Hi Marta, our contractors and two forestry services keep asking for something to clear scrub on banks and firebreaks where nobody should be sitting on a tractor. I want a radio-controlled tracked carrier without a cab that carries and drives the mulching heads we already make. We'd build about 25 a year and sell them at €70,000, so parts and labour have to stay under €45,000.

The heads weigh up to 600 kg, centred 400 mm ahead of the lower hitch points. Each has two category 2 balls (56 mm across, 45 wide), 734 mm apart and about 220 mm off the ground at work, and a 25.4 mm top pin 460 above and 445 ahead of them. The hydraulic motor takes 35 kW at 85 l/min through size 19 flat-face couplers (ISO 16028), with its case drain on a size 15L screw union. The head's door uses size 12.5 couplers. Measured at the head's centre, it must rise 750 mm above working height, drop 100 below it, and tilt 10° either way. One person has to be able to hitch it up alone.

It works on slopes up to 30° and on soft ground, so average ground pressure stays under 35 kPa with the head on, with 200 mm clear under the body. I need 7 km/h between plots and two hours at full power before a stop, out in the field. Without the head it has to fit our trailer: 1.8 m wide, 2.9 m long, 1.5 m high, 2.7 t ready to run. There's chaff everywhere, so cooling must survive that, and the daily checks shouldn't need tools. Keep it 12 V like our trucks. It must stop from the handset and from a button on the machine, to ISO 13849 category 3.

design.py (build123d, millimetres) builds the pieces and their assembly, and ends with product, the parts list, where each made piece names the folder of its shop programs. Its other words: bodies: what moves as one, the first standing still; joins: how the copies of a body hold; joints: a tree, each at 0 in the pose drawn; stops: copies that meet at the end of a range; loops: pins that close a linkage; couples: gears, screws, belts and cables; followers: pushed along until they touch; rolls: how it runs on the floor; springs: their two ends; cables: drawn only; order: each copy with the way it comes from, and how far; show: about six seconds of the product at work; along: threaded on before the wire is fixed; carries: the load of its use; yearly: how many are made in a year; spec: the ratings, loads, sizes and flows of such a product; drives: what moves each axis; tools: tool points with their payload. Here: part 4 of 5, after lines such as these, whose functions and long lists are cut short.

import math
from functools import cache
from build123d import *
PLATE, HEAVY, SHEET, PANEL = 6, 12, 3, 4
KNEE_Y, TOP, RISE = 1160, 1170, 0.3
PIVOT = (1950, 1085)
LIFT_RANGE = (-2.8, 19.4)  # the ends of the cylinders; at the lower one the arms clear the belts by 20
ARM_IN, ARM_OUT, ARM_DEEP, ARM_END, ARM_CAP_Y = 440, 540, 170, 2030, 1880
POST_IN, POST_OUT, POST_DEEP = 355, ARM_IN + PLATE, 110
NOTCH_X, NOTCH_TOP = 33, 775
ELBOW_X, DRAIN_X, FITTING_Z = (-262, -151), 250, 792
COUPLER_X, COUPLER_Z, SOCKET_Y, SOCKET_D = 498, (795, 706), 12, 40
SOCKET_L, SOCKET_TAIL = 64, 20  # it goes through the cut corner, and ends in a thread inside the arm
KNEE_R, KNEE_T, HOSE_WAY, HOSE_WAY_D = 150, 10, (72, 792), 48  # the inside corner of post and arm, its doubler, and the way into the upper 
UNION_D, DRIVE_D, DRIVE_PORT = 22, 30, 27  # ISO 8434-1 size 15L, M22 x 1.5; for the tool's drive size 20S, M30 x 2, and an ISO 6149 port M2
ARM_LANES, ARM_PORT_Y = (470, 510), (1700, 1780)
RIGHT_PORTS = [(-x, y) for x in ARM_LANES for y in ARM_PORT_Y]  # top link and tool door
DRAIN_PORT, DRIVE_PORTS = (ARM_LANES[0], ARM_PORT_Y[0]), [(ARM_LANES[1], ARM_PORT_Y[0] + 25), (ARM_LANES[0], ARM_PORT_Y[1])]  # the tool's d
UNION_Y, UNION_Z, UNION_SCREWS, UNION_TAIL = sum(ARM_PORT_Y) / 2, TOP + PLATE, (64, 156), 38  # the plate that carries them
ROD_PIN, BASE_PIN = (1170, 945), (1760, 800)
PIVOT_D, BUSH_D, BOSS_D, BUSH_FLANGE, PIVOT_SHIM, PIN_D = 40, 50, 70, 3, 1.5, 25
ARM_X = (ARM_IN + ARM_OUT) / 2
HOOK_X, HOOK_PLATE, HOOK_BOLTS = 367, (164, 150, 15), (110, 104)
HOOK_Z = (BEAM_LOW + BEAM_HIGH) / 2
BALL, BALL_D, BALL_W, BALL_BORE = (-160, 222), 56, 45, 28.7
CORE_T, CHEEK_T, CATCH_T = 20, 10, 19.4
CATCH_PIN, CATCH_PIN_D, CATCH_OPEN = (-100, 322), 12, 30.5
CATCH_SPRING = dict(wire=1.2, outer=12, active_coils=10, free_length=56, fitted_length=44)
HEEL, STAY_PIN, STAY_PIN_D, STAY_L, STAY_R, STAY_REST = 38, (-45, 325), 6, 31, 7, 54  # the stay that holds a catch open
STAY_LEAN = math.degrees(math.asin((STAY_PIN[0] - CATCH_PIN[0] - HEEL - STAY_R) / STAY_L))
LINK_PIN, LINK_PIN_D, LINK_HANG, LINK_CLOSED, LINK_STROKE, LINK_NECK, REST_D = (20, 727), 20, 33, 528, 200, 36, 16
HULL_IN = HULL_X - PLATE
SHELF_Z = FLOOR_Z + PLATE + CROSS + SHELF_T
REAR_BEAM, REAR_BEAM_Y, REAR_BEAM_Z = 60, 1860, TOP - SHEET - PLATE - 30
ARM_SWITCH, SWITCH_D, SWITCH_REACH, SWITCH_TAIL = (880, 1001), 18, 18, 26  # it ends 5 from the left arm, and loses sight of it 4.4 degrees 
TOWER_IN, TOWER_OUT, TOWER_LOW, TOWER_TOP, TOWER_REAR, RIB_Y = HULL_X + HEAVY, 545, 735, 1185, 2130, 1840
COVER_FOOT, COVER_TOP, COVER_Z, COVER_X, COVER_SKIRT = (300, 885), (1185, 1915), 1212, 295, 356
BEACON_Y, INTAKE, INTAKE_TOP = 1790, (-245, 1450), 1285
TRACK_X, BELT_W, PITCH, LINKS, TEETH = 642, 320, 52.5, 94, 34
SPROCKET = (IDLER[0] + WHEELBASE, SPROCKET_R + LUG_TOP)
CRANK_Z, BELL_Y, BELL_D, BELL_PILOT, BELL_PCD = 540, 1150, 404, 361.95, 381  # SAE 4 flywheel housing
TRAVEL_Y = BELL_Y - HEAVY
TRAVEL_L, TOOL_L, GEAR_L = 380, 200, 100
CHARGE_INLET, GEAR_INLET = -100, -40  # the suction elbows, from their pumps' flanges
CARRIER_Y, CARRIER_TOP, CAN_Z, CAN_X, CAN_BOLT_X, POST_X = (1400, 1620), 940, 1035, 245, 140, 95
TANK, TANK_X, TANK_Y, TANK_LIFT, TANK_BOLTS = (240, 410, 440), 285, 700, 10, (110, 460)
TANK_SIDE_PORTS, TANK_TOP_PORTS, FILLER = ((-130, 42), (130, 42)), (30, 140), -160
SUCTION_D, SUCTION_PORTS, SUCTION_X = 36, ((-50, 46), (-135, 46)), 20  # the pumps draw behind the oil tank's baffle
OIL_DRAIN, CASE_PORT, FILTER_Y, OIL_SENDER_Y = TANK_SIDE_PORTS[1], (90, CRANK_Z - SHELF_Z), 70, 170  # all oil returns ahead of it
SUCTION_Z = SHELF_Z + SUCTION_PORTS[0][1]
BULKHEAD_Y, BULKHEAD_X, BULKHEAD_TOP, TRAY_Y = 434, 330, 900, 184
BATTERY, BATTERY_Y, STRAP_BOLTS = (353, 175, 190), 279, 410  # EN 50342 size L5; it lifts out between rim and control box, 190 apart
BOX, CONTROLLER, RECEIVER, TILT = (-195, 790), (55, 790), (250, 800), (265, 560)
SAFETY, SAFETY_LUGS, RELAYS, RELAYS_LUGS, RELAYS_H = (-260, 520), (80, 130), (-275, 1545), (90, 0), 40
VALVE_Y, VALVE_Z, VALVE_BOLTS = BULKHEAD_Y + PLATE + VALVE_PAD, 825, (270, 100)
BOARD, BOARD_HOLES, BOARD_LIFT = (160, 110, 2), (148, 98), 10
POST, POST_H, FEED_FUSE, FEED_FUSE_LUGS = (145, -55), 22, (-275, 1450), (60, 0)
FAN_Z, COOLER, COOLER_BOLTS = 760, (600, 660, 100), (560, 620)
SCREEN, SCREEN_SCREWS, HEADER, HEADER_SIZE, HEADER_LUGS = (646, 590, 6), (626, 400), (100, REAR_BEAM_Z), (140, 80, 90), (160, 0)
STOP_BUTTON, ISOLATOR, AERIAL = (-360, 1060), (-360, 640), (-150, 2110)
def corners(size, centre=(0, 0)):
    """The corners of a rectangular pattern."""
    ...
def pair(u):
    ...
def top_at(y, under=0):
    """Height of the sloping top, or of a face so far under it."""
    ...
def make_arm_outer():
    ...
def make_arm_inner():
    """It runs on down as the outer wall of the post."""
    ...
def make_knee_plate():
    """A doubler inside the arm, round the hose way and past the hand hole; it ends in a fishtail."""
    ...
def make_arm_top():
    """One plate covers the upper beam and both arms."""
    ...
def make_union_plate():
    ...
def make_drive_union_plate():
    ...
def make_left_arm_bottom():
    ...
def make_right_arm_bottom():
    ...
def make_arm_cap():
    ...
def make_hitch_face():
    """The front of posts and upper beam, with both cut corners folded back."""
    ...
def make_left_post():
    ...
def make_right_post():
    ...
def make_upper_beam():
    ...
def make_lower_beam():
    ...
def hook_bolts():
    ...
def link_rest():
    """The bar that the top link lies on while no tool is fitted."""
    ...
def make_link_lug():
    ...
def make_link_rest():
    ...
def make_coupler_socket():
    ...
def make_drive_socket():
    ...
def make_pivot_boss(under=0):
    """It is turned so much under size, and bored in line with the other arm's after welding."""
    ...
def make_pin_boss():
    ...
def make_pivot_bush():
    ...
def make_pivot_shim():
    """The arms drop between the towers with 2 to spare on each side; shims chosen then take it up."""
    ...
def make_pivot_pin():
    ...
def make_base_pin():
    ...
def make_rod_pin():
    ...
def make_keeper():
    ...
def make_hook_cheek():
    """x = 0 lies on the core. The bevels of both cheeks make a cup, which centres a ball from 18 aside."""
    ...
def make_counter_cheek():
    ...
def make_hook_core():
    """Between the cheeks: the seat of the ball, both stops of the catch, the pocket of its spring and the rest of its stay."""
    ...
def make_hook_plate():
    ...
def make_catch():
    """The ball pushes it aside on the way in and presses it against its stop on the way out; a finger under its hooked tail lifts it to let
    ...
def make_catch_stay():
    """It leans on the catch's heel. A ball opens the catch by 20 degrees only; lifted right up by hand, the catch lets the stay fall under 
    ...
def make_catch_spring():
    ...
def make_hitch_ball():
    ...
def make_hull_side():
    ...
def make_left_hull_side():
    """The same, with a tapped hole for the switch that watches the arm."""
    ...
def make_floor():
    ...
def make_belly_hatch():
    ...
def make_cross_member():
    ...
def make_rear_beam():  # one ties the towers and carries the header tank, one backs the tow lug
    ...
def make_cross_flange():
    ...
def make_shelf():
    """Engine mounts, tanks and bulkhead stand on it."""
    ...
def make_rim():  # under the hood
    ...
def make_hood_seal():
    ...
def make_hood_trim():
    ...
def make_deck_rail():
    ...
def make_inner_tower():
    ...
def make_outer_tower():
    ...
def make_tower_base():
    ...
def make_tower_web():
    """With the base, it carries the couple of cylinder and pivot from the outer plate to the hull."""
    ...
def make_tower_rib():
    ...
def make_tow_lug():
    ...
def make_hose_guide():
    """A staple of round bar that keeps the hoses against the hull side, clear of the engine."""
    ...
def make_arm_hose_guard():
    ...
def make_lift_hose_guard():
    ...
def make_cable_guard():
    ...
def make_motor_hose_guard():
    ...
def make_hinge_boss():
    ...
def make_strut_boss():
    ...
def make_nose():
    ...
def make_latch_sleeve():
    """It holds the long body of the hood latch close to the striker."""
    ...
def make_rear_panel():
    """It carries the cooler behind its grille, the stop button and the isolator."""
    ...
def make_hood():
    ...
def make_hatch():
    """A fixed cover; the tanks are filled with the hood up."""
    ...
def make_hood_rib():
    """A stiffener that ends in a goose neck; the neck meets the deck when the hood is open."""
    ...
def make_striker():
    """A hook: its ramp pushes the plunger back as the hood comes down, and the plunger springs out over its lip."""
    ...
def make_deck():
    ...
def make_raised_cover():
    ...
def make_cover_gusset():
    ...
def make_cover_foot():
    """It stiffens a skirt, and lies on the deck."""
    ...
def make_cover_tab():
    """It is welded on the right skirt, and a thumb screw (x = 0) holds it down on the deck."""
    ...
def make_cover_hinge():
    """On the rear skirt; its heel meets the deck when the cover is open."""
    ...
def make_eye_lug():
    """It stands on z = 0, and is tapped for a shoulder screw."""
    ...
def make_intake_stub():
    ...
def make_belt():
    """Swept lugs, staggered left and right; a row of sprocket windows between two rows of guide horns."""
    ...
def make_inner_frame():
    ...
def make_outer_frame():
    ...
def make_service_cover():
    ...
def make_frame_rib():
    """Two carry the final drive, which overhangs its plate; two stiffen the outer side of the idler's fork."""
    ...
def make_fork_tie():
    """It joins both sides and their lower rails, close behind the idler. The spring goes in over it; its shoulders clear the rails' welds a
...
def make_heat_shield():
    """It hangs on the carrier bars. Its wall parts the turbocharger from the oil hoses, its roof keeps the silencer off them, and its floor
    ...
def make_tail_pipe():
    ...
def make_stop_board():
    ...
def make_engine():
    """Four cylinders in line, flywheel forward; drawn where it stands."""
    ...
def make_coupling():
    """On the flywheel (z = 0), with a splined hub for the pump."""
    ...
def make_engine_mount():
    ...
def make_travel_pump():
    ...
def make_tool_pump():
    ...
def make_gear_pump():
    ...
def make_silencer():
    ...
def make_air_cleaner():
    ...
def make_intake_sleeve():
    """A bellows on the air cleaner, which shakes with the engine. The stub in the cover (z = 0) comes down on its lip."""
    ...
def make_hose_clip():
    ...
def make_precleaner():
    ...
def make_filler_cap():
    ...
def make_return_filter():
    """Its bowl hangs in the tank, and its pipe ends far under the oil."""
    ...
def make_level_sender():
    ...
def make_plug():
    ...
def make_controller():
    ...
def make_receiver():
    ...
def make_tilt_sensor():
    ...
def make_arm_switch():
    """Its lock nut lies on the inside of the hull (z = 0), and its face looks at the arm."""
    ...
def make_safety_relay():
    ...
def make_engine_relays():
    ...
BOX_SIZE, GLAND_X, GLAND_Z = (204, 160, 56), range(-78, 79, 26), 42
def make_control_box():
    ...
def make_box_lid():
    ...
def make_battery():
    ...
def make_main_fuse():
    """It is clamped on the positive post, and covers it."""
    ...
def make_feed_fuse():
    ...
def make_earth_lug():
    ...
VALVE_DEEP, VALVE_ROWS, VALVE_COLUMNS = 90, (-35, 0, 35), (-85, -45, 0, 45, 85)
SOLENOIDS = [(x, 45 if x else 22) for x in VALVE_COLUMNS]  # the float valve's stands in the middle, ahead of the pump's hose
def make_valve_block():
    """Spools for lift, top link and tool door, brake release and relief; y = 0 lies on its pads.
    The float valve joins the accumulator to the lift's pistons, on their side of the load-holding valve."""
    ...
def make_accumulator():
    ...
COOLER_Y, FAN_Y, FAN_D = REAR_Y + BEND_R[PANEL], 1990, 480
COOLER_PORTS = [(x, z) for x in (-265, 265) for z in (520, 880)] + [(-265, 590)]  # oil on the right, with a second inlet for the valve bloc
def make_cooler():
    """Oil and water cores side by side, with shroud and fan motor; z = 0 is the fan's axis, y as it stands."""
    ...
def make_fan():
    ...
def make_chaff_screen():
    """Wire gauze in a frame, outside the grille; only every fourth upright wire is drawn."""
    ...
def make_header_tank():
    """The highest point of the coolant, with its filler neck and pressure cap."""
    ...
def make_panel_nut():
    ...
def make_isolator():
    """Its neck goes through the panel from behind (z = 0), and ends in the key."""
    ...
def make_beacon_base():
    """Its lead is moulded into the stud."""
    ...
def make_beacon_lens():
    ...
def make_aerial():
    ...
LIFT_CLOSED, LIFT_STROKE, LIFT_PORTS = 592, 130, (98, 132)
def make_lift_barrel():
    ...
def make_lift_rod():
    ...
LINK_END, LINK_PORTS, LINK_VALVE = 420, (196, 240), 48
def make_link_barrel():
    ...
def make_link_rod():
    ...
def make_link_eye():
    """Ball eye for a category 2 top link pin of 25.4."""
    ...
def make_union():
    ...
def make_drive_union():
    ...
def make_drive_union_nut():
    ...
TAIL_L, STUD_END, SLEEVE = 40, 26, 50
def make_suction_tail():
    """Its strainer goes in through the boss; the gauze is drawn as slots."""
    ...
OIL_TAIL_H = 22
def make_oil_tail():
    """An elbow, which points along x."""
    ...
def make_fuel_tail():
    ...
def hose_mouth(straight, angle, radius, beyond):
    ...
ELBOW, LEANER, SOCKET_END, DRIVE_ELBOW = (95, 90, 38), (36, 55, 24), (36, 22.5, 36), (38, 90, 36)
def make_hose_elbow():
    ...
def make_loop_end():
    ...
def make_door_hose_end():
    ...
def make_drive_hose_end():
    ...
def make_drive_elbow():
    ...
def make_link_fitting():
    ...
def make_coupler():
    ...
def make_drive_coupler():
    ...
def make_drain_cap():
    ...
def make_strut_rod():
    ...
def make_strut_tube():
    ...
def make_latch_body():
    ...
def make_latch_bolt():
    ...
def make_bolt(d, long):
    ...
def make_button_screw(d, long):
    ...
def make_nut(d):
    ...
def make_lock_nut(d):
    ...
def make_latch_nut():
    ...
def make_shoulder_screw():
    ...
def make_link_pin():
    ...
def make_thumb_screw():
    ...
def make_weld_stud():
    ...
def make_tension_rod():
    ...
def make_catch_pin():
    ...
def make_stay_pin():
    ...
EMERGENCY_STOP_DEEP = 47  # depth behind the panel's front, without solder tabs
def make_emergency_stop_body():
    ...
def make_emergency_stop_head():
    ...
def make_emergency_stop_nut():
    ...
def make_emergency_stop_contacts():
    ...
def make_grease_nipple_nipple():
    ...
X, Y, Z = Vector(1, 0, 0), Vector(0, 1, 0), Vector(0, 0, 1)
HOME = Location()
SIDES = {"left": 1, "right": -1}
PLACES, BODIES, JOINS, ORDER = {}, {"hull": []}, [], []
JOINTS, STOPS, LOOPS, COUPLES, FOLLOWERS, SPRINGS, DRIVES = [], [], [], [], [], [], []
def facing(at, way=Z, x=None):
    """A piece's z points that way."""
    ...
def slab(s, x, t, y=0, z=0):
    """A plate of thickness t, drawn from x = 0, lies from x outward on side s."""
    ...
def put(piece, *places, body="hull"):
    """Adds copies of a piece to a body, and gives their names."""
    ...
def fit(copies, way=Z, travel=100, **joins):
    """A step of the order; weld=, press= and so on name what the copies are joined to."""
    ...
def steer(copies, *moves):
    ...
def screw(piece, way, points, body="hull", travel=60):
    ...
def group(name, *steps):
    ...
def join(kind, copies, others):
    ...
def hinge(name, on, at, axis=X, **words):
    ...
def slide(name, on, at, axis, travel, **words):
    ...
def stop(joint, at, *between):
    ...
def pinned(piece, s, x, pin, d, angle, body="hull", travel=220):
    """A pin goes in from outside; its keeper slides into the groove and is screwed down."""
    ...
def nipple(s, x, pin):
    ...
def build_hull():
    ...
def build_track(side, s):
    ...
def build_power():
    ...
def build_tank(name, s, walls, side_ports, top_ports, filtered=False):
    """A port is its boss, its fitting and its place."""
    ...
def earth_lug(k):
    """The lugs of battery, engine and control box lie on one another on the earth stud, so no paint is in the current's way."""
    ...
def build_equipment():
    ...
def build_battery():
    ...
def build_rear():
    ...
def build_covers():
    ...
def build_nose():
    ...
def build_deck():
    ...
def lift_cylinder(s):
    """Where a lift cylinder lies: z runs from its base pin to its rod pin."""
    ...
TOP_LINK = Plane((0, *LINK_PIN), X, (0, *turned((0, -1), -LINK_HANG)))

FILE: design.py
def build_hook(side, s):
    x, catch = s * HOOK_X, f"{side} catch"
    core, plate = put("Hook core", Pos(x, 0, 0), body="lift"), put("Hook plate", Pos(x, 0, HOOK_Z), body="lift")
    cheeks = [put(piece, Pos(x + w * CORE_T / 2, 0, 0), body="lift") for w, piece in zip(pair(1), ("Counter cheek", "Hook cheek"))]
    stay = put("Catch stay", Pos(x, *STAY_PIN), body=f"{side} stay")
    # In use the ball is on the tool's pin; without a tool it lies under the catch
    foot = Vector(x, CATCH_PIN[0] - 4, CATCH_PIN[1] - 30)
    spring, pawl = put("Catch spring", facing(foot, Y), body="lift"), put("Catch", Pos(x, *CATCH_PIN), body=catch)
    hook = group(f"{side} hook", {"put": core}, *[fit(cheek, X * w, weld=core) for w, cheek in zip(pair(1), cheeks)], fit(plate, Y, weld=cheeks[0] + cheeks[1]),
                 fit(stay), fit(put("Stay pin", facing((x - CORE_T, *STAY_PIN), X), body="lift"), -X, press=cheeks[0] + cheeks[1]),
                 steer(spring, -Y * 30, Z * 100), fit(put("Hitch ball", facing((x, *BALL), X), body="lift"), Z, 200, rests=core), fit(pawl, -Y + Z, 150),
                 fit(put("Catch pin", facing((x - CORE_T, *CATCH_PIN), X), body="lift"), -X, press=cheeks[0] + cheeks[1]))
    hinge(catch, "lift", (x, *CATCH_PIN), range=(0, CATCH_OPEN))
    stop(catch, 0, pawl, core)
    stop(catch, CATCH_OPEN, pawl, core)
    hinge(f"{side} stay", "lift", (x, *STAY_PIN), range=(0, STAY_REST - STAY_LEAN))
    stop(f"{side} stay", STAY_REST - STAY_LEAN, stay, core)
    FOLLOWERS.append({"joint": f"{side} stay", "between": stay + pawl, "toward": 1})
    SPRINGS.append({"copy": spring[0], "from": [catch, list(foot)], "to": ["lift", list(foot + Y * CATCH_SPRING["fitted_length"])]})
    return hook


def on_socket(s, z):
    """A hose end behind a coupler; it bends up the arm."""
    return facing((s * COUPLER_X, SOCKET_Y + SOCKET_L + SOCKET_TAIL - STUD_END, z), Y, X)


def on_union(port):
    """A hose end on top of an arm; it bends toward the rear."""
    return facing((*port, UNION_Z), Z, -X)

def build_arms():
    part = lambda piece, *places: put(piece, *places, body="lift")
    face, beam, top = part("Hitch face", HOME), part("Lower beam", HOME), part("Arm top", HOME)
    steps, fittings, lugs, skins = [{"put": face}, fit(beam, -Z, weld=face)], [], [], []
    hinge("lift", "hull", (0, *PIVOT), -X, range=LIFT_RANGE)
    for side, s in SIDES.items():
        out = X * s
        sockets, plugs, ends = ("Drive socket", "Drive coupler", "Drive hose end") if s > 0 else ("Coupler socket", "Coupler", "Door hose end")
        inner, outer, bottom = part("Arm inner", slab(s, ARM_IN, PLATE)), part("Arm outer", slab(s, ARM_OUT - PLATE, PLATE)), part(f"{side.title()} arm bottom", Pos(s * ARM_X, 0, 0))
        boss, knee = part("Pivot boss", facing((s * ARM_X, *PIVOT), X)), part("Knee plate", slab(s, POST_OUT, KNEE_T))
        arm = group(f"{side} arm", {"put": inner}, fit(bottom, out, weld=inner), fit(knee, out, weld=inner + bottom),
                    fit(part("Arm cap", Pos(s * ARM_X, ARM_CAP_Y, TOP - ARM_DEEP / 2)), out, weld=inner + bottom),
                    fit(part("Pin boss", facing((s * (ARM_IN + PLATE), *ROD_PIN), out)), out, weld=inner), fit(outer, out, weld=bottom),
                    fit(part("Pin boss", facing((s * (ARM_OUT - PLATE), *ROD_PIN), -out)), -Z, weld=outer), fit(boss, out, 150, weld=inner + outer))
        lug, upper = part("Link lug", slab(s, NOTCH_X, HEAVY)), part("Upper beam", slab(s, NOTCH_X + HEAVY, ARM_IN - NOTCH_X - HEAVY))
        steps += [fit(arm, Y, 200), fit(lug, Y, 200, weld=face), fit(upper, Y, 200, weld=face + lug + inner), fit(part(f"{side.title()} post", HOME), Y, 200, weld=face + beam + inner + upper),
                  fit(part(sockets, *[facing((s * COUPLER_X, SOCKET_Y, z), Y) for z in COUPLER_Z]), -Y, weld=face)]
        join("weld", inner, face + beam)
        join("weld", outer, face)
        lugs += lug
        skins += inner + outer + upper + knee
        fittings += [fit(part("Pivot bush", facing((s * ARM_X + w * (ARM_OUT - ARM_IN) / 2, *PIVOT), X * w)), X * w, press=boss) for w in pair(1)]
        fittings += [screw(plugs, -Y, [(s * COUPLER_X, SOCKET_Y, z) for z in COUPLER_Z], "lift"), *[steer(part(ends, on_socket(s, z)), Y * 25, -Z * 250) for z in COUPLER_Z]]
    rest = part("Link rest", facing((0, *link_rest()), X))
    for side, plate, ports in (("left", "Drive union plate", [DRAIN_PORT]), ("right", "Union plate", RIGHT_PORTS)):
        s = SIDES[side]
        large = [fit(part(piece, *[facing((*p, z), way, Y) for p in DRIVE_PORTS]), way, 60) for piece, z, way in (("Drive union", UNION_Z, Z), ("Drive union nut", TOP, -Z)) if s > 0]
        unions = group(f"{side} unions", {"put": part(plate, Pos(s * ARM_X, UNION_Y, TOP))}, *large,
                       screw("Union", Z, [(*p, UNION_Z) for p in ports], "lift"), screw("Panel nut", -Z, [(*p, TOP) for p in ports], "lift"))
        fittings += [fit(unions), screw("Bolt M6x12", Z, [(*p, UNION_Z) for p in corners(UNION_SCREWS, (s * ARM_X, UNION_Y))], "lift")]
    fittings += [fit(part("Drive elbow", *map(on_union, DRIVE_PORTS)), Z),
                 *[fit(part("Loop end", *[on_union(p) for p in (DRAIN_PORT, *RIGHT_PORTS) if p[1] == y]), Z) for y in ARM_PORT_Y[::-1]],
                 screw("Union", -Y, [(x, 0, FITTING_Z) for x in (*ELBOW_X, DRAIN_X)], "lift"),
                 steer(part("Panel nut", *[facing((x, PLATE, FITTING_Z), Y) for x in (*ELBOW_X, DRAIN_X)]), Y * 40, -Z * 150),
                 fit(part("Hose elbow", *[facing((x, 0, FITTING_Z), -Y, X) for x in ELBOW_X]), -Y),
                 screw("Drain cap", -Y, [(DRAIN_X, 0, FITTING_Z)], "lift")]
    arms = group("arms", *steps, fit(rest, -Z, weld=lugs), fit(top, Z, weld=face + skins), *fittings)
    for side, s in SIDES.items():
        (axis, out), barrel, rod = lift_cylinder(s), f"{side} cylinder", f"{side} ram"
        unit = put("Lift barrel", axis.location, body=barrel) + put("Lift rod", axis.offset(out).location, body=rod)
        ORDER.extend([fit(unit, Z, 500), *pinned("Base pin", s, TOWER_OUT + HEAVY, BASE_PIN, PIN_D, 180)])
        hinge(barrel, "hull", axis.origin)
        slide(rod, barrel, (s * ARM_X, *ROD_PIN), axis.z_dir, (-out, LIFT_STROKE - out))
        LOOPS.append({"between": [rod, "lift"], "at": [s * ARM_X, *ROD_PIN], "axis": list(X)})
    # Two cylinders of 50 bore on levers of 314 at the least, at 180 and 200 bar; one is named for the pair
    DRIVES.append({"joint": "lift", "by": unit, "rated": 22200, "peak": 24700, "speed": 6, "brake": True})
    ORDER.append(fit(arms, Z, 1100))
    for side, s in SIDES.items():
        shims = [facing((s * ARM_X + w * ((ARM_OUT - ARM_IN) / 2 + BUSH_FLANGE), *PIVOT), X * w) for w in pair(1)]
        ORDER.extend([fit(part("Pivot shim", *shims), Z, 150), *pinned("Pivot pin", s, TOWER_OUT + HEAVY, PIVOT, PIVOT_D, 0), nipple(s, TOWER_OUT + HEAVY, PIVOT),
                      *pinned("Rod pin", s, ARM_OUT, ROD_PIN, PIN_D, 180, "lift")])
        hook = build_hook(side, s)
        ORDER.append(fit(hook, -Y))
    ORDER.append(screw("Bolt M16x35", -Y, [(x, -HOOK_PLATE[2], z) for x, z in hook_bolts()], "lift"))

    # The top link
    barrel = put("Link barrel", TOP_LINK.location, body="top link")
    rod = put("Link rod", TOP_LINK.location, body="tool pitch")
    eye = put("Link eye", TOP_LINK.offset(LINK_CLOSED).location, body="tool pitch")
    join("weld", eye, rod)  # the cylinder is bought so
    link = group("top link", {"put": barrel + rod + eye},
                 screw("Link fitting", -X, [TOP_LINK.from_local_coords((-LINK_VALVE, 0, z)) for z in LINK_PORTS], "top link"))
    cheek = NOTCH_X + HEAVY
    ORDER.extend([fit(link, -Y, 300), screw("Link pin", X, [(-cheek, *LINK_PIN)], "lift", 130), screw("Lock nut M16", -X, [(-cheek, *LINK_PIN)], "lift")])
    hinge("top link", "lift", TOP_LINK.origin, -X, range=(0, 104), holds_by="hand")  # it is lifted by hand and pinned to the tool's mast; with no tool it falls back on its rest
    stop("top link", 0, barrel, rest)
    slide("tool pitch", "top link", TOP_LINK.offset(LINK_CLOSED).origin, TOP_LINK.z_dir, (0, LINK_STROKE))
    DRIVES.append({"joint": "tool pitch", "by": barrel + rod, "rated": 13800, "peak": 15300, "speed": 70, "brake": True})  # pulling, as a tool loads it: 40/25 at 180 and 200 bar


build_hull()
for side, s in SIDES.items():
    build_track(side, s)
build_tank("fuel tank", 1, ("Tank tray", "Tank top"), [("Tank boss", *port) for port in zip(("Plug", "Fuel tail"), TANK_SIDE_PORTS)], zip(("Level sender", "Fuel tail"), TANK_TOP_PORTS))
build_tank("oil tank", -1, ("Oil tank tray", "Oil tank top"),
           [("Tank boss", "Oil tail", CASE_PORT), ("Tank boss", "Plug", OIL_DRAIN), *[("Suction boss", "Suction tail", p) for p in SUCTION_PORTS]], [("Level sender", OIL_SENDER_Y)], filtered=True)
build_power()
build_equipment()
build_nose()
build_battery()
build_covers()
build_deck()
build_rear()
build_arms()
ORDER.extend({"put": [f"Belt-{k + 1}"], "in_place": "wound"} for k in range(2))  # each is endless, and is levered over its idler while that is drawn back


# ---------------------------------------------------------------- hoses and cables

CABLES, BEND = [], 4.3  # bend radius, in diameters
RED, LOOM = "red rubber", "black plastic"
# Outside diameters: compact spiral hose of 420 bar, DN19 (bend radius 120) and DN16 (100); suction hose DN32; low-pressure hose DN19 and DN16
TOOL_HOSE, TRACK_HOSE, SUCTION_HOSE, CASE_HOSE, RETURN_HOSE = 28, 24, 42, 26, 22
RISER_Y, HARNESS_Y = 2075, 890  # where the hoses rise behind the pivots, and the wires between the tanks
TERMINAL_X = (-12, -52, -13, 16, 38, 56, 65)


def lay(d, *route, finish="black rubber", body="hull", bend=BEND):
    """A hose or cable along the corners of its route, each rounded as far as its legs allow; a name among them hands it over to that body."""
    points = []
    for item in route:
        if isinstance(item, str):
            body = item
        else:
            points.append((body, Vector(item)))
    legs = [b - a for (_, a), (_, b) in zip(points, points[1:])]
    ways = [leg.normalized() for leg in legs]
    halves = [math.radians(a.get_angle(b)) / 2 for a, b in zip(ways, ways[1:])]
    wanted = [0, *(max(bend * d * math.tan(half), 12) for half in halves), 0]
    room = [min(1, (leg.length - 2) / (a + b + 0.01)) for leg, a, b in zip(legs, wanted, wanted[1:])]
    through = [(*points[0], ways[0])]
    for k, ((on, p), before, after, half) in enumerate(zip(points[1:], ways, ways[1:], halves)):
        reach = wanted[k + 1] * min(room[k:k + 2])
        middle = p + (after - before).normalized() * reach * math.tan(half / 2)
        through += [(on, p - before * reach, before), (on, middle, (before + after).normalized()), (on, p + after * reach, after)]
    through.append((*points[-1], ways[-1]))
    CABLES.append({"d": d, "finish": finish, "through": [[on, [round(c, 1) for c in p], [round(c, 3) for c in way]] for on, p, way in through]})


def valve_port(column, row, turn_y, lane):
    """From a port of the valve block back past the tanks, and out to a lane beside the engine."""
    x, z = VALVE_COLUMNS[column], VALVE_Z + VALVE_ROWS[row]
    return (x, VALVE_Y + VALVE_DEEP + 10, z), (x, turn_y, z), (lane, turn_y, z)


def motor_port(s, port, lane):
    u, v = MOTOR_PORTS[port]
    return [(s * x, SPROCKET[0] + u, SPROCKET[1] + v) for x in (lane, TRACK_X + MOTOR_END - 10)]


def into(place, shape, lead):
    """The last corner and the end of a hose that runs into a hose end."""
    return [(place * Pos(hose_mouth(*shape, SLEEVE + more)[0])).position for more in (lead, 0)]


def over_pivot(port, lane, z, lead=76):
    """Out through the tower, up behind the pivot and over it to a union on the arm."""
    x, y = port
    outer = y == ARM_PORT_Y[0]
    riser, top = RISER_Y + (25 if outer else -20), TOP + (110 if outer else 54)
    return (lane, riser - 160, z), (lane, riser, z), (x, riser, z), (x, riser, top), "lift", *into(on_union(port), LEANER, lead if outer else 40)


def in_arm(d, port, under, *end, bend=BEND):
    """Down from a union, and along the arm so far under its top."""
    x, y = port
    lay(d, (x, y, UNION_Z - UNION_TAIL), (x, y, TOP - under), (x, KNEE_Y, TOP - under), (x, 620, top_at(620) - under), *end, body="lift", bend=bend)


def lay_oil():
    pump_y, tool_y, tank_x = TRAVEL_Y - TRAVEL_L / 2, TRAVEL_Y - TRAVEL_L - 150, TANK_X - TANK[0] / 2 - BOSS_H
    for side, s in SIDES.items():
        for port, z, y in (("a", CRANK_Z - 30, 1740), ("b", CRANK_Z + 30, 1780)):  # closed loop of a track motor
            lay(TRACK_HOSE, (s * 70, pump_y, z), (s * 335, pump_y, z), (s * 335, y, z - 50), *motor_port(s, port, 335))
        lay(10, (s * 58, 1060, 485), (s * 200, 1060, 485), (s * 385, 1060, 420), (s * 385, 1800, 420), *motor_port(s, "drain", 385))
        lay(8, *valve_port(2 + 2 * s, 0, 926, 0)[:2], (s * 378, 926, 450), (s * 378, 1830, 450), *motor_port(s, "brake", 378))
        for step, z, turn_y, lane in ((2, LIFT_PORTS[1], 930, 335), (1, LIFT_PORTS[0], 955, 310)):
            port = lift_cylinder(s)[0].from_local_coords((-s * 24, 46, z))
            lay(12, *valve_port(2 + step * s, 2, turn_y, s * lane), (s * lane, port.Y, port.Z), f"{side} cylinder", port)
    for (v, _), end in zip(SUCTION_PORTS, (TRAVEL_Y - TRAVEL_L - TOOL_L + GEAR_INLET + TAIL_L, TRAVEL_Y + CHARGE_INLET - TAIL_L)):  # suction of the gear pump and the charge pump
        lay(SUCTION_HOSE, (TAIL_L - tank_x, TANK_Y - v, SUCTION_Z), (SUCTION_X, TANK_Y - v, SUCTION_Z), (SUCTION_X, end, SUCTION_Z))
    for s, d, z in ((1, 14, 510), (-1, 18, 585)):  # charge oil to the tool pump, and its case oil back
        lay(d, (s * 58, 805, z), (s * 116, 805, z), (s * 116, 675, z), (s * 58, 675, z))
    lay(16, (0, 530, CRANK_Z + 55), (0, 530, 650), (0, 510, 710), (0, 510, VALVE_Z - 62))
    x = OIL_TAIL_H - tank_x
    lay(CASE_HOSE, (-50, 1095, CRANK_Z), (x - 6, 1095, CRANK_Z), (x, TANK_Y - CASE_PORT[0] + TAIL_L, CRANK_Z))  # all case oil, straight to the tank

    # The gear pump's oil returns from fan motor and valve block through the cooler and the filter
    (core_x, low), (_, high), (_, spare) = COOLER_PORTS[0], COOLER_PORTS[1], COOLER_PORTS[-1]
    core_y, motor_y, filter_y = COOLER_Y - COOLER[2] - 70, FAN_Y - 75, TANK_Y - FILTER_Y
    lay(16, *valve_port(2, 2, 990, -235), (-235, 1600, 860), (-235, motor_y, FAN_Z), (-40, motor_y, FAN_Z))
    lay(18, (0, motor_y, FAN_Z - 45), (0, motor_y, low), (core_x, motor_y, low), (core_x, core_y, low))
    lay(10, (-40, motor_y - 20, FAN_Z - 30), (-262, motor_y - 20, FAN_Z - 30), (-262, 1060, FAN_Z - 30), (-200, 1060, 575), (-58, 1060, 575))  # the fan motor's drain
    lay(RETURN_HOSE, *valve_port(2, 0, 1100, -305)[:2], (-305, 1100, 770), (-305, 1400, 600), (-305, 1780, spare), (core_x, 1900, spare), (core_x, core_y, spare))
    lay(RETURN_HOSE, (core_x, core_y, high), (core_x, 1900, high), (core_x, 1750, 890), (core_x, 1150, 890), (-205, 950, 890), (-205, filter_y + 80, 880), (30 - TANK_X, filter_y + 30, 880))

    # Tool drive and its drain in the left arm; top link and tool door in the right
    drain, feed, back, link_a, link_b, door_a, door_b = DRAIN_PORT, *DRIVE_PORTS, *RIGHT_PORTS
    for x, turn_y, lane, port in ((24, 1000, 365, feed), (-24, 1040, 330, back)):
        mouth, riser = into(on_union(port), DRIVE_ELBOW, 0)[1], RISER_Y - 5
        lay(TOOL_HOSE, (x, tool_y, CRANK_Z + 80), (x, tool_y, 715), (x, turn_y, 715), (lane, turn_y, 715), (lane, 1450, 790), (lane, 1900, 790), (port[0], riser, 790),
            "lift", (port[0], riser, mouth.Z), mouth)
    lay(14, (58, 1060, 570), (220, 1060, 570), (395, 1060, 640), (395, 1400, 770), (395, 1760, 790), *over_pivot(drain, 370, 860, 50))
    for column, port, z in ((0, door_b, 790), (1, door_a, 790), (2, link_b, 850), (3, link_a, 850)):
        lane = 25 * column - 385
        lay(14, *valve_port(column, 1, 985 + 25 * column, lane), (lane, 1740, VALVE_Z), *over_pivot(port, lane, z))
    for d, s, ports, depths in ((TOOL_HOSE, 1, (feed, back), (120, 140)), (14, -1, (door_a, door_b), (106, 136))):
        for port, under, z in zip(ports, depths, COUPLER_Z):
            in_arm(d, port, under, *into(on_socket(s, z), SOCKET_END, 60))
    y = UNION_TAIL + 52
    for port, under, x, rise in ((drain, 90, DRAIN_X, 0), (link_a, 106, ELBOW_X[0], 8), (link_b, 136, ELBOW_X[1], -8)):
        s = math.copysign(1, x)
        lane, z = s * (POST_OUT + KNEE_T + 11), HOSE_WAY[1] + rise
        in_arm(14, port, under, (lane, 200, z + 12), (lane, HOSE_WAY[0] - 20, z - 3), (x + s * 60, y, FITTING_Z + 2 * rise), (x, y, FITTING_Z), (x, UNION_TAIL, FITTING_Z), bend=3.1)
    slack = [[((-280, -40, 590), (4, 5, -8)), ((-235, -30, 550), (10, -1, -2))], [((-240, -90, 595), (0, 6, -8)), ((-205, -65, 555), (9, 1, -4))]]
    for x, z, belly in zip(ELBOW_X, LINK_PORTS[::-1], slack):  # both loops hang back toward the nose, for the top link's swing
        mouth = into(facing((x, 0, FITTING_Z), -Y, X), ELBOW, 0)[1]
        end = TOP_LINK.from_local_coords((-LINK_VALVE - 62, 0, z))
        loop = [[on, list(p), list(Vector(way).normalized())] for on, (p, way) in zip(("lift", "top link"), belly)]
        CABLES.append({"d": 12, "finish": "black rubber", "through": [["lift", list(mouth), list(-Z)], *loop, ["top link", list(end), list(X)]]})

    # Coolant, air and fuel; both fuel hoses stay low, away from the turbocharger
    for z in (low, high):
        lay(32, (140, 1775, z), (-core_x, 1775, z), (-core_x, core_y, z))
    x, y, z = HEADER[0] - HEADER_SIZE[0] / 2, REAR_BEAM_Y - REAR_BEAM / 2 - HEADER_SIZE[2] / 2, HEADER[1] - HEADER_SIZE[1] / 2
    lay(16, (x + 30, y, z), (x + 30, y, z - 70), (x + 30, 1835, 950), (x + 30, 1819, 850), (x + 30, 1819, 800))  # header tank to the water pump
    lay(8, (x, y, z + 55), (x - 35, y, z + 55), (x - 35, y, z - 20), (x - 35, 1900, z - 20), (150, 1990, z - 20), (150, COOLER_Y - COOLER[2] - 40, z - 20))  # and the core's vent
    lay(50, (-CAN_X, 1310, CAN_Z), (-CAN_X, 1110, CAN_Z), (205, 1110, 830), (205, 1420, 830))
    feed_y, feed_z, return_y = TANK_Y + TANK_SIDE_PORTS[1][0], SHELF_Z + TANK_SIDE_PORTS[1][1], TANK_Y + TANK_TOP_PORTS[1]
    lay(14, (tank_x - TAIL_L, feed_y, feed_z), (60, feed_y, feed_z), (60, 965, feed_z), (270, 965, feed_z), (270, 1080, feed_z), (270, 1170, 460), (270, 1260, 480), (270, 1530, 620), (207.5, 1530, 620))
    lay(14, (TANK_X, return_y, TANK_TOP + TAIL_L), (TANK_X, return_y, 905), (255, 1110, 905), (255, 1110, 645), (255, 1460, 645), (130, 1460, 645))


def from_controller(pin, z, lane):
    """Down from the controller's plug, and through the bulkhead's window to a lane beside the pumps."""
    x, y = CONTROLLER[0] - 60 + 8.5 * pin, BULKHEAD_Y - 25
    return (x, y, CONTROLLER[1] - 90), (x, y, z), (lane, VALVE_Y + 45, z)


def from_box(gland, z):
    """From its terminal on the stop board, and out through its gland; the safety relay's terminal is in the upper row."""
    x, y, floor = BOX[0] + GLAND_X[gland], BULKHEAD_Y - GLAND_Z, BOX[1] - BOX_SIZE[1] / 2
    terminal = (BOX[0] + TERMINAL_X[gland], y + 14, BOX[1] - BOARD[1] / 2 + (8 if gland else 92))
    return terminal, (x, y, floor + (14 if gland else 60)), (x, y, z)


def to_earth(k, lead):
    return [(earth_lug(k) * Pos(0, 40 + more, 7.5)).position for more in (lead, 0)]


def lay_wires():
    post_y, post_z, stud_y = BATTERY_Y + POST[1], SHELF_Z + PLATE + BATTERY[2], COOLER_Y - 62
    x, z = ISOLATOR
    lay(12, (-POST[0], post_y + 22, post_z + 26), (-POST[0], post_y + 40, post_z + 26), (-POST[0], 345, 605), (-POST[0], 1010, 605), (-385, 1010, z + 15), (-385, 1900, z + 15), (x, 2020, z + 15), (x, stud_y, z + 15), finish=RED)
    lay(12, (x, stud_y, z - 15), (x, 2020, z - 15), (-190, 1560, 668), (-190, 1420, 668), finish=RED)
    lay(12, (POST[0], post_y, post_z), (POST[0], post_y, 595), (POST[0] + 20, 350, 595), *to_earth(0, 115))
    lay(12, *to_earth(1, 50)[::-1], (100, 398, 520), (110, 398, 592), (135, 480, 592), (135, 1000, 592), (225, 1120, 600), (225, 1315, 600), (130, 1315, 600))  # earth of the engine block
    lay(8, (-190, BELL_Y + 125, 668), (-190, 1220, 668), (-190, 1220, 770), (235, 1220, 770), (235, 1290, 685), (235, 1660, 685), finish=RED)  # alternator

    # The engine's relay box: from the starter stud, and to solenoid, glow plugs and engine controller
    wire = lambda d, *route: lay(d, *route, finish=LOOM)
    (x, y), z = RELAYS, SHELF_Z + RELAYS_H
    lay(8, (-215, 1410, 668), (x + 22, 1410, 668), (x + 22, y - 30, 560), (x + 22, y - 30, z), finish=RED)
    wire(5, (x + 26, y - 8, z), (x + 26, y - 8, 640), (-230, 1470, 722), (-190, 1400, 722), (-190, 1400, 693))
    wire(6, (x + 4, y + 14, z), (x + 4, y + 14, 660), (-205, y + 14, 780), (-205, y + 14, 872), (-110, y + 14, 872))
    wire(8, (x + 22, y + 32, z), (x + 22, y + 32, 575), (-165, y + 32, 575))

    # The stop board's seven glands: safety relay, receiver, controller, engine, stop button, supply and earth. All stay behind the battery's way out
    receiver, front = [[(RECEIVER[0] + u, BULKHEAD_Y - 26, z) for z in (RECEIVER[1] - 84, 668)] for u in pair(18)], BULKHEAD_Y - GLAND_Z - 11
    wire(8, *from_box(0, SAFETY[1] + 78))
    wire(7, *from_box(1, 638), (-205, front, 638), (190, front, 638), (*receiver[0][0][:2], 638), receiver[0][0])
    wire(8, *from_box(2, 660), (-182, front, 660), (-70, front, 660), *from_controller(0, 660, 0)[1::-1])
    wire(7, *from_box(3, 620), (-128, 440, 620), (-128, 1075, 620), (-236, 1110, 600), (-236, 1620, 600), (-165, 1620, 600))
    x, z = STOP_BUTTON
    wire(7, *from_box(4, 636), (-135, 450, 636), (-135, 1035, 636), (-402, 1035, 690), (-402, 1990, 690), (-402, 1990, z), (x, 2060, z), (x, COOLER_Y + PANEL - EMERGENCY_STOP_DEEP, z))
    x, y = FEED_FUSE
    lay(8, (-215, 1395, 668), (x, 1395, 668), (x, y + 15, 580), (x, y + 15, SHELF_Z + 30), finish=RED)
    lay(8, *from_box(5, 655), (BOX[0] + GLAND_X[5], 1090, 655), (x, 1130, 655), (x, 1300, 600), (x, y - 15, 500), (x, y - 15, SHELF_Z + 30), finish=RED)
    wire(8, *from_box(6, 382), (90, BULKHEAD_Y - 22, 382), *to_earth(2, 45))

    # From the controller
    for pin, (x, y) in zip((5, 6, 7, 8, 15), SOLENOIDS):
        wire(5, *from_controller(pin, 667, x)[:2], (x, VALVE_Y + y, 667), (x, VALVE_Y + y, VALVE_Z - 120))
    for pin, y, z, lane in ((9, TRAVEL_Y - TRAVEL_L - 90, 630, 105), (10, TRAVEL_Y - 290, 630, 118), (11, TRAVEL_Y - 110, 630, 131)):
        wire(6, *from_controller(pin, z, lane), (lane, y, z), (78, y, z))
    for s, pin, lane, y in ((1, 12, 146, 1020), (-1, 4, -92, 1120)):
        wire(6, *from_controller(pin, 608, lane), (lane, y, 608), (s * 300, y, 615), (s * 408, y, 600), (s * 405, 1250, 480), (s * 405, 1830, 480), *motor_port(s, "pickup", 405))
    for s, pin, lane, y, back in ((1, 13, 152, TANK_Y + TANK_TOP_PORTS[0], 0), (-1, 1, -118, TANK_Y - OIL_SENDER_Y, 60)):
        detour = [(s * 240, y + back, 890)] if back else []  # the oil sender's lead passes between accumulator and filter
        wire(5, *from_controller(pin, 646, lane), (lane, y + back, 646), (s * 150, y + back, 740), (s * 150, y + back, 890), *detour, (s * TANK_X, y, 890), (s * TANK_X, y, TANK_TOP + 28))
    wire(5, *from_controller(14, 655, 0)[:2], (TILT[0], BULKHEAD_Y - 8, 655), (TILT[0], BULKHEAD_Y - 18, 625), (TILT[0], BULKHEAD_Y - 18, TILT[1] + 38))
    x, (y, z) = HULL_IN - SWITCH_TAIL, ARM_SWITCH  # the arm switch's lead leaves the plug's side, and passes over the fuel tank
    wire(5, (CONTROLLER[0] + 66, BULKHEAD_Y - 25, CONTROLLER[1] - 75), (170, BULKHEAD_Y - 25, CONTROLLER[1] - 75), (200, BULKHEAD_Y - 10, 702), (395, BULKHEAD_Y - 10, 702),
         (395, 467, 702), (395, 467, 865), (x - 26, y, 865), (x - 26, y, z), (x, y, z))
    rise = lambda x, z, high: [(x, HARNESS_Y, z), (x, HARNESS_Y, 990), (x, 1100, high)]
    behind = REAR_BEAM_Y + REAR_BEAM / 2 + 12
    wire(6, *from_controller(2, 656, -114), *rise(-114, 656, 1070), (-140, 1750, 1070), (-250, behind, 1070), (-250, behind, TOP + 12),  # the beacon's lead swings along the cover's hinge
         "cover", (-130, REAR_BEAM_Y - 20, TOP + 14), (0, REAR_BEAM_Y + 25, TOP + 14), (0, BEACON_Y, TOP - 2), (0, BEACON_Y, COVER_Z - 20))
    wire(5, *from_controller(3, 636, -103), *rise(-103, 636, 1055), (-103, 1800, 1055), (0, FAN_Y - 75, 1010), (0, FAN_Y - 75, FAN_Z + 140))  # the fan's reversing valve
    x, y = AERIAL
    wire(4, *receiver[1], (220, BULKHEAD_Y - 8, 668), (138, BULKHEAD_Y - 14, 666), *rise(138, 666, 1085), (x, 1950, 1085), (x, 2020, 1125), (x, y, 1125), (x, y, TOP - 20))


TANK_TOP = SHELF_Z + TANK[2] + BOSS_H
lay_oil()
lay_wires()


def copies(piece, shape):
    return [place * shape for place in PLACES[piece]]


if __name__ == "__main__":
    assembly = Compound(children=[
        *copies("Floor", make_floor()),  # Floor
        *copies("Hull side", make_hull_side()),  # Hull side
        *copies("Left hull side", make_left_hull_side()),  # Left hull side
        *copies("Cross member", make_cross_member()),  # Cross member
        *copies("Cross flange", make_cross_flange()),  # Cross flange
        *copies("Shelf", make_shelf()),  # Shelf
        *copies("Hinge boss", make_hinge_boss()),  # Hinge boss
        *copies("Strut boss", make_strut_boss()),  # Strut boss
        *copies("Hose guide", make_hose_guide()),  # Hose guide
        *copies("Inner tower", make_inner_tower()),  # Inner tower
        *copies("Tower base", make_tower_base()),  # Tower base
        *copies("Outer tower", make_outer_tower()),  # Outer tower
        *copies("Tower web", make_tower_web()),  # Tower web
        *copies("Tower rib", make_tower_rib()),  # Tower rib
        *copies("Rear beam", make_rear_beam()),  # Rear beam
        *copies("Deck rail", make_deck_rail()),  # Deck rail
        *copies("Rim", make_rim()),  # Rim
        *copies("Tow lug", make_tow_lug()),  # Tow lug
        *copies("Motor hose guard", make_motor_hose_guard()),  # Motor hose guard
        *copies("Arm hose guard", make_arm_hose_guard()),  # Arm hose guard
        *copies("Lift hose guard", make_lift_hose_guard()),  # Lift hose guard
        *copies("Hood seal", make_hood_seal()),  # Hood seal
        *copies("Belly hatch", make_belly_hatch()),  # Belly hatch
        *copies("Inner frame", make_inner_frame()),  # Inner frame
        *copies("Guide rail", make_guide_rail()),  # Guide rail
        *copies("Bogie stop", make_bogie_stop()),  # Bogie stop
        *copies("Roller pad", make_roller_pad()),  # Roller pad
        *copies("Frame rib", make_frame_rib()),  # Frame rib
        *copies("Outer frame", make_outer_frame()),  # Outer frame
        *copies("Abutment", make_abutment()),  # Abutment
        *copies("Frame roof", make_frame_roof()),  # Frame roof
        *copies("Fork tie", make_fork_tie()),  # Fork tie
        *copies("Recoil stop", make_recoil_stop()),  # Recoil stop
        *copies("Idler hub", make_idler_hub()),  # Idler hub
        *copies("Idler disc", make_idler_disc()),  # Idler disc
        *copies("Axle", make_axle()),  # Axle
        *copies("Bearing inner ring", make_bearing_inner()),  # Bearing inner ring
        *copies("Bearing outer ring", make_bearing_outer()),  # Bearing outer ring
        *copies("Seal collar", make_seal_collar()),  # Seal collar
        *copies("Wheel seal", make_wheel_seal()),  # Wheel seal
        *copies("Seal sleeve", make_seal_sleeve()),  # Seal sleeve
        *copies("Yoke head", make_yoke_head()),  # Yoke head
        *copies("Yoke bar", make_yoke_bar()),  # Yoke bar
        *copies("Spring seat", make_spring_seat()),  # Spring seat
        *copies("Recoil spring", make_recoil_spring()),  # Recoil spring
        *copies("Tension rod", make_tension_rod()),  # Tension rod
        *copies("Nut M24", make_nut(24)),  # Nut M24
        *copies("Bolt M16x35", make_bolt(16, 35)),  # Bolt M16x35
        *copies("Lock nut M24", make_lock_nut(24)),  # Lock nut M24
        *copies("Service cover", make_service_cover()),  # Service cover
        *copies("Bolt M8x12", make_bolt(8, 12)),  # Bolt M8x12
        *copies("Bogie tube", make_bogie_tube()),  # Bogie tube
        *copies("Roller", make_roller()),  # Roller
        *copies("Bogie plate", make_bogie_plate()),  # Bogie plate
        *copies("Bogie bush", make_bogie_bush()),  # Bogie bush
        *copies("Bogie pin", make_bogie_pin()),  # Bogie pin
        *copies("Keeper", make_keeper()),  # Keeper
        *copies("Bolt M6x12", make_bolt(6, 12)),  # Bolt M6x12
        *copies("Grease nipple", make_grease_nipple_nipple()),  # Grease nipple
        *copies("Bolt M16x45", make_bolt(16, 45)),  # Bolt M16x45
        *copies("Motor case", make_motor_case()),  # Motor case
        *copies("Drive hub", make_drive_hub()),  # Drive hub
        *copies("Motor rotor", make_motor_rotor()),  # Motor rotor
        *copies("Planet set", make_planet_set()),  # Planet set
        *copies("Hub bearing", make_hub_bearing()),  # Hub bearing
        *copies("Drive brake", make_drive_brake()),  # Drive brake
        *copies("Face seal", make_face_seal()),  # Face seal
        *copies("Sprocket", make_sprocket()),  # Sprocket
        *copies("Bolt M12x30", make_bolt(12, 30)),  # Bolt M12x30
        *copies("Bolt M12x40", make_bolt(12, 40)),  # Bolt M12x40
        *copies("Belt", make_belt()),  # Belt
        *copies("Bolt M12x25", make_bolt(12, 25)),  # Bolt M12x25
        *copies("Tank tray", make_tank_tray()),  # Tank tray
        *copies("Tank top", make_tank_top()),  # Tank top
        *copies("Filler neck", make_filler_neck()),  # Filler neck
        *copies("Tank baffle", make_tank_baffle()),  # Tank baffle
        *copies("Tank end", make_tank_end()),  # Tank end
        *copies("Tank boss", make_tank_boss()),  # Tank boss
        *copies("Oil tank tray", make_oil_tank_tray()),  # Oil tank tray
        *copies("Oil tank top", make_oil_tank_top()),  # Oil tank top
        *copies("Suction boss", make_suction_boss()),  # Suction boss
        *copies("Filter seat", make_filter_seat()),  # Filter seat
        *copies("Plug", make_plug()),  # Plug
        *copies("Fuel tail", make_fuel_tail()),  # Fuel tail
        *copies("Level sender", make_level_sender()),  # Level sender
        *copies("Filler cap", make_filler_cap()),  # Filler cap
        *copies("Bolt M10x16", make_bolt(10, 16)),  # Bolt M10x16
        *copies("Oil tail", make_oil_tail()),  # Oil tail
        *copies("Suction tail", make_suction_tail()),  # Suction tail
        *copies("Return filter", make_return_filter()),  # Return filter
        *copies("Engine", make_engine()),  # Engine
        *copies("Coupling", make_coupling()),  # Coupling
        *copies("Bolt M10x25", make_bolt(10, 25)),  # Bolt M10x25
        *copies("Pump plate", make_pump_plate()),  # Pump plate
        *copies("Bolt M10x30", make_bolt(10, 30)),  # Bolt M10x30
        *copies("Travel pump", make_travel_pump()),  # Travel pump
        *copies("Tool pump", make_tool_pump()),  # Tool pump
        *copies("Gear pump", make_gear_pump()),  # Gear pump
        *copies("Stay foot", make_stay_foot()),  # Stay foot
        *copies("Pump stay", make_pump_stay()),  # Pump stay
        *copies("Stay pad", make_stay_pad()),  # Stay pad
        *copies("Bolt M10x40", make_bolt(10, 40)),  # Bolt M10x40
        *copies("Heat shield", make_heat_shield()),  # Heat shield
        *copies("Feed fuse", make_feed_fuse()),  # Feed fuse
        *copies("Engine relays", make_engine_relays()),  # Engine relays
        *copies("Bolt M5x10", make_bolt(5, 10)),  # Bolt M5x10
        *copies("Engine mount", make_engine_mount()),  # Engine mount
        *copies("Carrier bar", make_carrier_bar()),  # Carrier bar
        *copies("Silencer", make_silencer()),  # Silencer
        *copies("Air cleaner", make_air_cleaner()),  # Air cleaner
        *copies("Intake sleeve", make_intake_sleeve()),  # Intake sleeve
        *copies("Hose clip", make_hose_clip()),  # Hose clip
        *copies("Bolt M10x20", make_bolt(10, 20)),  # Bolt M10x20
        *copies("Tail pipe", make_tail_pipe()),  # Tail pipe
        *copies("Header tank", make_header_tank()),  # Header tank
        *copies("Valve block", make_valve_block()),  # Valve block
        *copies("Bulkhead", make_bulkhead()),  # Bulkhead
        *copies("Battery stop", make_battery_stop()),  # Battery stop
        *copies("Valve pad", make_valve_pad()),  # Valve pad
        *copies("Cable guard", make_cable_guard()),  # Cable guard
        *copies("Control box", make_control_box()),  # Control box
        *copies("Controller", make_controller()),  # Controller
        *copies("Receiver", make_receiver()),  # Receiver
        *copies("Tilt sensor", make_tilt_sensor()),  # Tilt sensor
        *copies("Arm switch", make_arm_switch()),  # Arm switch
        *copies("Safety relay", make_safety_relay()),  # Safety relay
        *copies("Stop board", make_stop_board()),  # Stop board
        *copies("Screw M4x10", make_button_screw(4, 10)),  # Screw M4x10
        *copies("Box lid", make_box_lid()),  # Box lid
        *copies("Bolt M8x30", make_bolt(8, 30)),  # Bolt M8x30
        *copies("Earth lug", make_earth_lug()),  # Earth lug
        *copies("Lock nut M8", make_lock_nut(8)),  # Lock nut M8
        *copies("Bolt M8x16", make_bolt(8, 16)),  # Bolt M8x16
        *copies("Accumulator", make_accumulator()),  # Accumulator
        *copies("Battery", make_battery()),  # Battery

        *copies("Battery strap", make_battery_strap()),  # Battery strap
        *copies("Bolt M6x10", make_bolt(6, 10)),  # Bolt M6x10
        *copies("Main fuse", make_main_fuse()),  # Main fuse
        *copies("Cooler", make_cooler()),  # Cooler
        *copies("Fan", make_fan()),  # Fan
        *copies("Stop button", make_emergency_stop_body()),  # Stop button
        *copies("Stop head", make_emergency_stop_head()),  # Stop head
        *copies("Stop contacts", make_emergency_stop_contacts()),  # Stop contacts
        *copies("Rear panel", make_rear_panel()),  # Rear panel
        *copies("Chaff screen", make_chaff_screen()),  # Chaff screen
        *copies("Stop nut", make_emergency_stop_nut()),  # Stop nut
        *copies("Isolator", make_isolator()),  # Isolator
        *copies("Panel nut", make_panel_nut()),  # Panel nut
        *copies("Screw M6x10", make_button_screw(6, 10)),  # Screw M6x10
        *copies("Nose", make_nose()),  # Nose
        *copies("Latch sleeve", make_latch_sleeve()),  # Latch sleeve
        *copies("Latch body", make_latch_body()),  # Latch body
        *copies("Latch bolt", make_latch_bolt()),  # Latch bolt
        *copies("Latch nut", make_latch_nut()),  # Latch nut
        *copies("Hood", make_hood()),  # Hood
        *copies("Hood trim", make_hood_trim()),  # Hood trim
        *copies("Hood rib", make_hood_rib()),  # Hood rib
        *copies("Striker", make_striker()),  # Striker
        *copies("Hatch", make_hatch()),  # Hatch
        *copies("Weld stud", make_weld_stud()),  # Weld stud
        *copies("Lock nut M6", make_lock_nut(6)),  # Lock nut M6
        *copies("Shoulder screw", make_shoulder_screw()),  # Shoulder screw
        *copies("Strut rod", make_strut_rod()),  # Strut rod
        *copies("Strut tube", make_strut_tube()),  # Strut tube
        *copies("Raised cover", make_raised_cover()),  # Raised cover
        *copies("Intake stub", make_intake_stub()),  # Intake stub
        *copies("Beacon base", make_beacon_base()),  # Beacon base
        *copies("Beacon lens", make_beacon_lens()),  # Beacon lens
        *copies("Cover gusset", make_cover_gusset()),  # Cover gusset
        *copies("Cover foot", make_cover_foot()),  # Cover foot
        *copies("Cover hinge", make_cover_hinge()),  # Cover hinge
        *copies("Cover tab", make_cover_tab()),  # Cover tab
        *copies("Cover lug", make_eye_lug()),  # Cover lug
        *copies("Deck lug", make_eye_lug()),  # Deck lug
        *copies("Beam lug", make_eye_lug()),  # Beam lug
        *copies("Thumb screw", make_thumb_screw()),  # Thumb screw
        *copies("Lock nut M12", make_lock_nut(12)),  # Lock nut M12
        *copies("Precleaner", make_precleaner()),  # Precleaner
        *copies("Deck", make_deck()),  # Deck
        *copies("Aerial", make_aerial()),  # Aerial
        *copies("Hitch face", make_hitch_face()),  # Hitch face
        *copies("Lower beam", make_lower_beam()),  # Lower beam
        *copies("Arm top", make_arm_top()),  # Arm top
        *copies("Arm inner", make_arm_inner()),  # Arm inner
        *copies("Knee plate", make_knee_plate()),  # Knee plate
        *copies("Arm outer", make_arm_outer()),  # Arm outer
        *copies("Left arm bottom", make_left_arm_bottom()),  # Left arm bottom
        *copies("Pivot boss", make_pivot_boss()),  # Pivot boss
        *copies("Arm cap", make_arm_cap()),  # Arm cap
        *copies("Pin boss", make_pin_boss()),  # Pin boss
        *copies("Link lug", make_link_lug()),  # Link lug
        *copies("Upper beam", make_upper_beam()),  # Upper beam
        *copies("Left post", make_left_post()),  # Left post
        *copies("Coupler socket", make_coupler_socket()),  # Coupler socket
        *copies("Drive socket", make_drive_socket()),  # Drive socket
        *copies("Pivot bush", make_pivot_bush()),  # Pivot bush
        *copies("Right arm bottom", make_right_arm_bottom()),  # Right arm bottom
        *copies("Right post", make_right_post()),  # Right post
        *copies("Link rest", make_link_rest()),  # Link rest
        *copies("Union plate", make_union_plate()),  # Union plate
        *copies("Union", make_union()),  # Union
        *copies("Drive union plate", make_drive_union_plate()),  # Drive union plate
        *copies("Drive union", make_drive_union()),  # Drive union
        *copies("Drive union nut", make_drive_union_nut()),  # Drive union nut
        *copies("Drain cap", make_drain_cap()),  # Drain cap
        *copies("Loop end", make_loop_end()),  # Loop end
        *copies("Hose elbow", make_hose_elbow()),  # Hose elbow
        *copies("Coupler", make_coupler()),  # Coupler
        *copies("Drive coupler", make_drive_coupler()),  # Drive coupler
        *copies("Door hose end", make_door_hose_end()),  # Door hose end
        *copies("Drive hose end", make_drive_hose_end()),  # Drive hose end
        *copies("Drive elbow", make_drive_elbow()),  # Drive elbow
        *copies("Lift barrel", make_lift_barrel()),  # Lift barrel
        *copies("Lift rod", make_lift_rod()),  # Lift rod
        *copies("Base pin", make_base_pin()),  # Base pin
        *copies("Pivot pin", make_pivot_pin()),  # Pivot pin
        *copies("Pivot shim", make_pivot_shim()),  # Pivot shim
        *copies("Rod pin", make_rod_pin()),  # Rod pin
        *copies("Hook core", make_hook_core()),  # Hook core
        *copies("Hook plate", make_hook_plate()),  # Hook plate
        *copies("Hook cheek", make_hook_cheek()),  # Hook cheek
        *copies("Counter cheek", make_counter_cheek()),  # Counter cheek
        *copies("Catch stay", make_catch_stay()),  # Catch stay
        *copies("Stay pin", make_stay_pin()),  # Stay pin
        *copies("Catch spring", make_catch_spring()),  # Catch spring
        *copies("Catch", make_catch()),  # Catch
        *copies("Hitch ball", make_hitch_ball()),  # Hitch ball
        *copies("Catch pin", make_catch_pin()),  # Catch pin
        *copies("Link barrel", make_link_barrel()),  # Link barrel
        *copies("Link rod", make_link_rod()),  # Link rod
        *copies("Link eye", make_link_eye()),  # Link eye
        *copies("Link fitting", make_link_fitting()),  # Link fitting
        *copies("Link pin", make_link_pin()),  # Link pin
        *copies("Lock nut M16", make_lock_nut(16)),  # Lock nut M16
    ])


YELLOW, GREY, BLACK, SLATE = "#dde04e paint", "#8f929b paint", "#1d1e20 paint", "#30383d paint"
S355, S235 = "structural steel S355", "mild steel S235"
PITCHES = {4: 0.7, 5: 0.8, 6: 1, 8: 1.25, 10: 1.5, 12: 1.75, 14: 1.5, 16: 2, 18: 1.5, 22: 1.5, 24: 3, 27: 2, 30: 2, 36: 2}


def made(material, finish, *names):
    return {name: {"folder": name.lower().replace(" ", "_"), "material": material, "finish": finish} for name in names}


def bought(name, material, finish, kg, *threads):
    return {"bought": name, "material": material, "finish": finish, "grams": round(kg * 1000), **({"threads": [t for some in threads for t in some]} if threads else {})}


def tapped(d, points, way, male=False, pitch=None):
    return [{"male": male, "d": d, "pitch": pitch or PITCHES[d], "from": list(p), "to": list(Vector(p) + Vector(way))} for p in points]


def male(d, z0, z1, pitch=None):
    return tapped(d, [(0, 0, z0)], (0, 0, z1 - z0), True, pitch)


FINAL_DRIVE = "track drive: axial piston motor 30 cm3 400 bar, spring brake, speed pickup, planetary gearbox 32:1"
WHEEL_BEARING, CASSETTE = "cylindrical roller bearing NJ 306 E C3, 30 x 72 x 19", "cassette seal 45 x 72 x 12 for mud, steel case and sleeve with NBR lips"
LIFT_CYLINDER = "hydraulic cylinder 50/30 x 130, greased tube ends for 25 mm pins, 200 bar, with hose-burst valve and, inside it, a relief valve of 200 bar from piston to rod side"
LINK_CYLINDER = "hydraulic top link cylinder 40/25 x 200, ball eye, 200 bar, with pilot check valve"
COOLING = "oil and water cooler 600 x 660, oil bypass valve 2 bar, with fan 480 on a gear motor of 6 cm3 that has a 12 V reversing valve and a drain"
STOP_UNIT = "emergency stop button 22 mm, 40 mm head, twist release, 2 NC"
BEACON, STRUT, SPRING_BOLT = "LED beacon 12 V 9 W, amber, low profile", "gas spring with eyes 8/18, stroke 200, length 485, 400 N", "index plunger M12x1.5, long body, pin 8 with a chamfered tip, travel 18, spring 8 to 20 N"
ENCLOSURE = "die-cast enclosure 204 x 160 x 60, IP66, clear lid, seven cable glands"
NUT_ON_UNION, NUT_ON_DRIVE = (tapped(d, [(0, 0, 12)], (0, 0, 14)) for d in (UNION_D, DRIVE_D))

product = {
    "name": "Tracked shrub-clearing robot",
    "yearly": 25,
    "pieces": {
        **made(S355, YELLOW, "Arm outer", "Arm inner", "Knee plate", "Arm top", "Left arm bottom", "Right arm bottom", "Arm cap", "Hitch face", "Left post", "Right post", "Upper beam", "Lower beam",
               "Link lug", "Link rest", "Coupler socket", "Drive socket", "Pivot boss", "Pin boss", "Outer tower", "Tower rib", "Inner tower", "Union plate", "Drive union plate"),
        **made(S355, SLATE, "Hook cheek", "Counter cheek", "Catch stay", "Hook core", "Hook plate"),
        **made(S355, BLACK, "Hull side", "Left hull side", "Floor", "Cross member", "Cross flange", "Rear beam", "Shelf", "Rim", "Deck rail", "Tower base", "Tower web", "Frame rib", "Tow lug", "Hinge boss", "Strut boss",
               "Inner frame", "Outer frame", "Frame roof", "Fork tie", "Guide rail", "Bogie stop", "Roller pad", "Abutment", "Recoil stop", "Yoke bar", "Yoke head", "Spring seat",
               "Bogie plate", "Bogie tube", "Idler hub", "Idler disc", "Bulkhead", "Battery stop", "Valve pad", "Pump plate", "Stay foot", "Pump stay", "Stay pad", "Carrier bar"),
        **made(S355, "zinc steel", "Keeper", "Seal collar"),
        **made("wear steel 450 HB", "#5c646b paint", "Catch"),
        **made(S235, BLACK, "Hose guide", "Latch sleeve", "Nose", "Rear panel", "Service cover", "Tank tray", "Tank top", "Tank end", "Tank baffle", "Tank boss", "Filler neck", "Battery strap",
               "Oil tank tray", "Oil tank top", "Suction boss", "Filter seat", "Belly hatch"),
        **made(S235, GREY, "Hood", "Hatch", "Hood rib", "Striker", "Deck"),
        **made(S235, YELLOW, "Raised cover", "Cover gusset", "Cover foot", "Cover hinge", "Cover tab", "Intake stub"),
        **{name: {"folder": "eye_lug", "material": S235, "finish": finish} for name, finish in (("Cover lug", YELLOW), ("Deck lug", GREY), ("Beam lug", BLACK))},
        **made("alloy steel 42CrMo4", "zinc steel", "Pivot pin", "Base pin", "Rod pin", "Bogie pin"),
        **made("steel C45", BLACK, "Roller"),
        **made("alloy steel 42CrMo4", "blackened steel", "Axle"),
        **made("wear steel 450 HB", BLACK, "Sprocket"),
        **made("phosphor bronze", "phosphor bronze", "Pivot bush", "Bogie bush"),
        **made("spring steel", BLACK, "Recoil spring"),
        **made("stainless steel 304", "stainless steel", "Catch spring", "Tail pipe", "Heat shield"),
        **made("FR4", "green", "Stop board"),
        "Hood seal": bought("self-adhesive hollow D-section seal 12 x 6.5, soft EPDM, 20 N/m at 1 mm, cut to length", "rubber EPDM", "black rubber", 0.1),
        "Hood trim": bought("self-adhesive EPDM edge trim 10 x 7 for 3 mm sheet, cut to length", "rubber EPDM", "black rubber", 0.16),
        **{name: bought(f"self-adhesive EPDM edge guard, {mm} long", "rubber EPDM", "black rubber", mm / 20000)
           for name, mm in (("Motor hose guard", 440), ("Arm hose guard", 615), ("Lift hose guard", 415), ("Cable guard", 805))},
        "Intake sleeve": bought("intake bellows with sealing lip, bore 60, 50 long", "rubber EPDM", "black rubber", 0.08),
        "Hose clip": bought("worm-drive hose clip 60-80, band 12, DIN 3017", "stainless steel 304", "stainless steel", 0.03),
        "Pivot shim": bought("shim ring 40 x 50 x 1.5, DIN 988", "steel", "steel", 0.008),
        "Wheel seal": bought(CASSETTE, "steel", "black", 0.06),
        "Seal sleeve": bought(CASSETTE, "steel", "steel", 0.02),
        "Main fuse": bought("battery post clamp with 300 A fuse and cover", "PA6", "red plastic", 0.16),
        "Feed fuse": bought("sealed fuse holder with 20 A fuse, 12 V", "PA6", "black plastic", 0.06),
        "Earth lug": bought("crimp ring lug 50 mm2, M8", "copper", "copper", 0.025),
        "Belt": bought("rubber track belt 320 x 52.5 x 94, steel cords and cores", "rubber", "#2b2b2b rubber", 135),
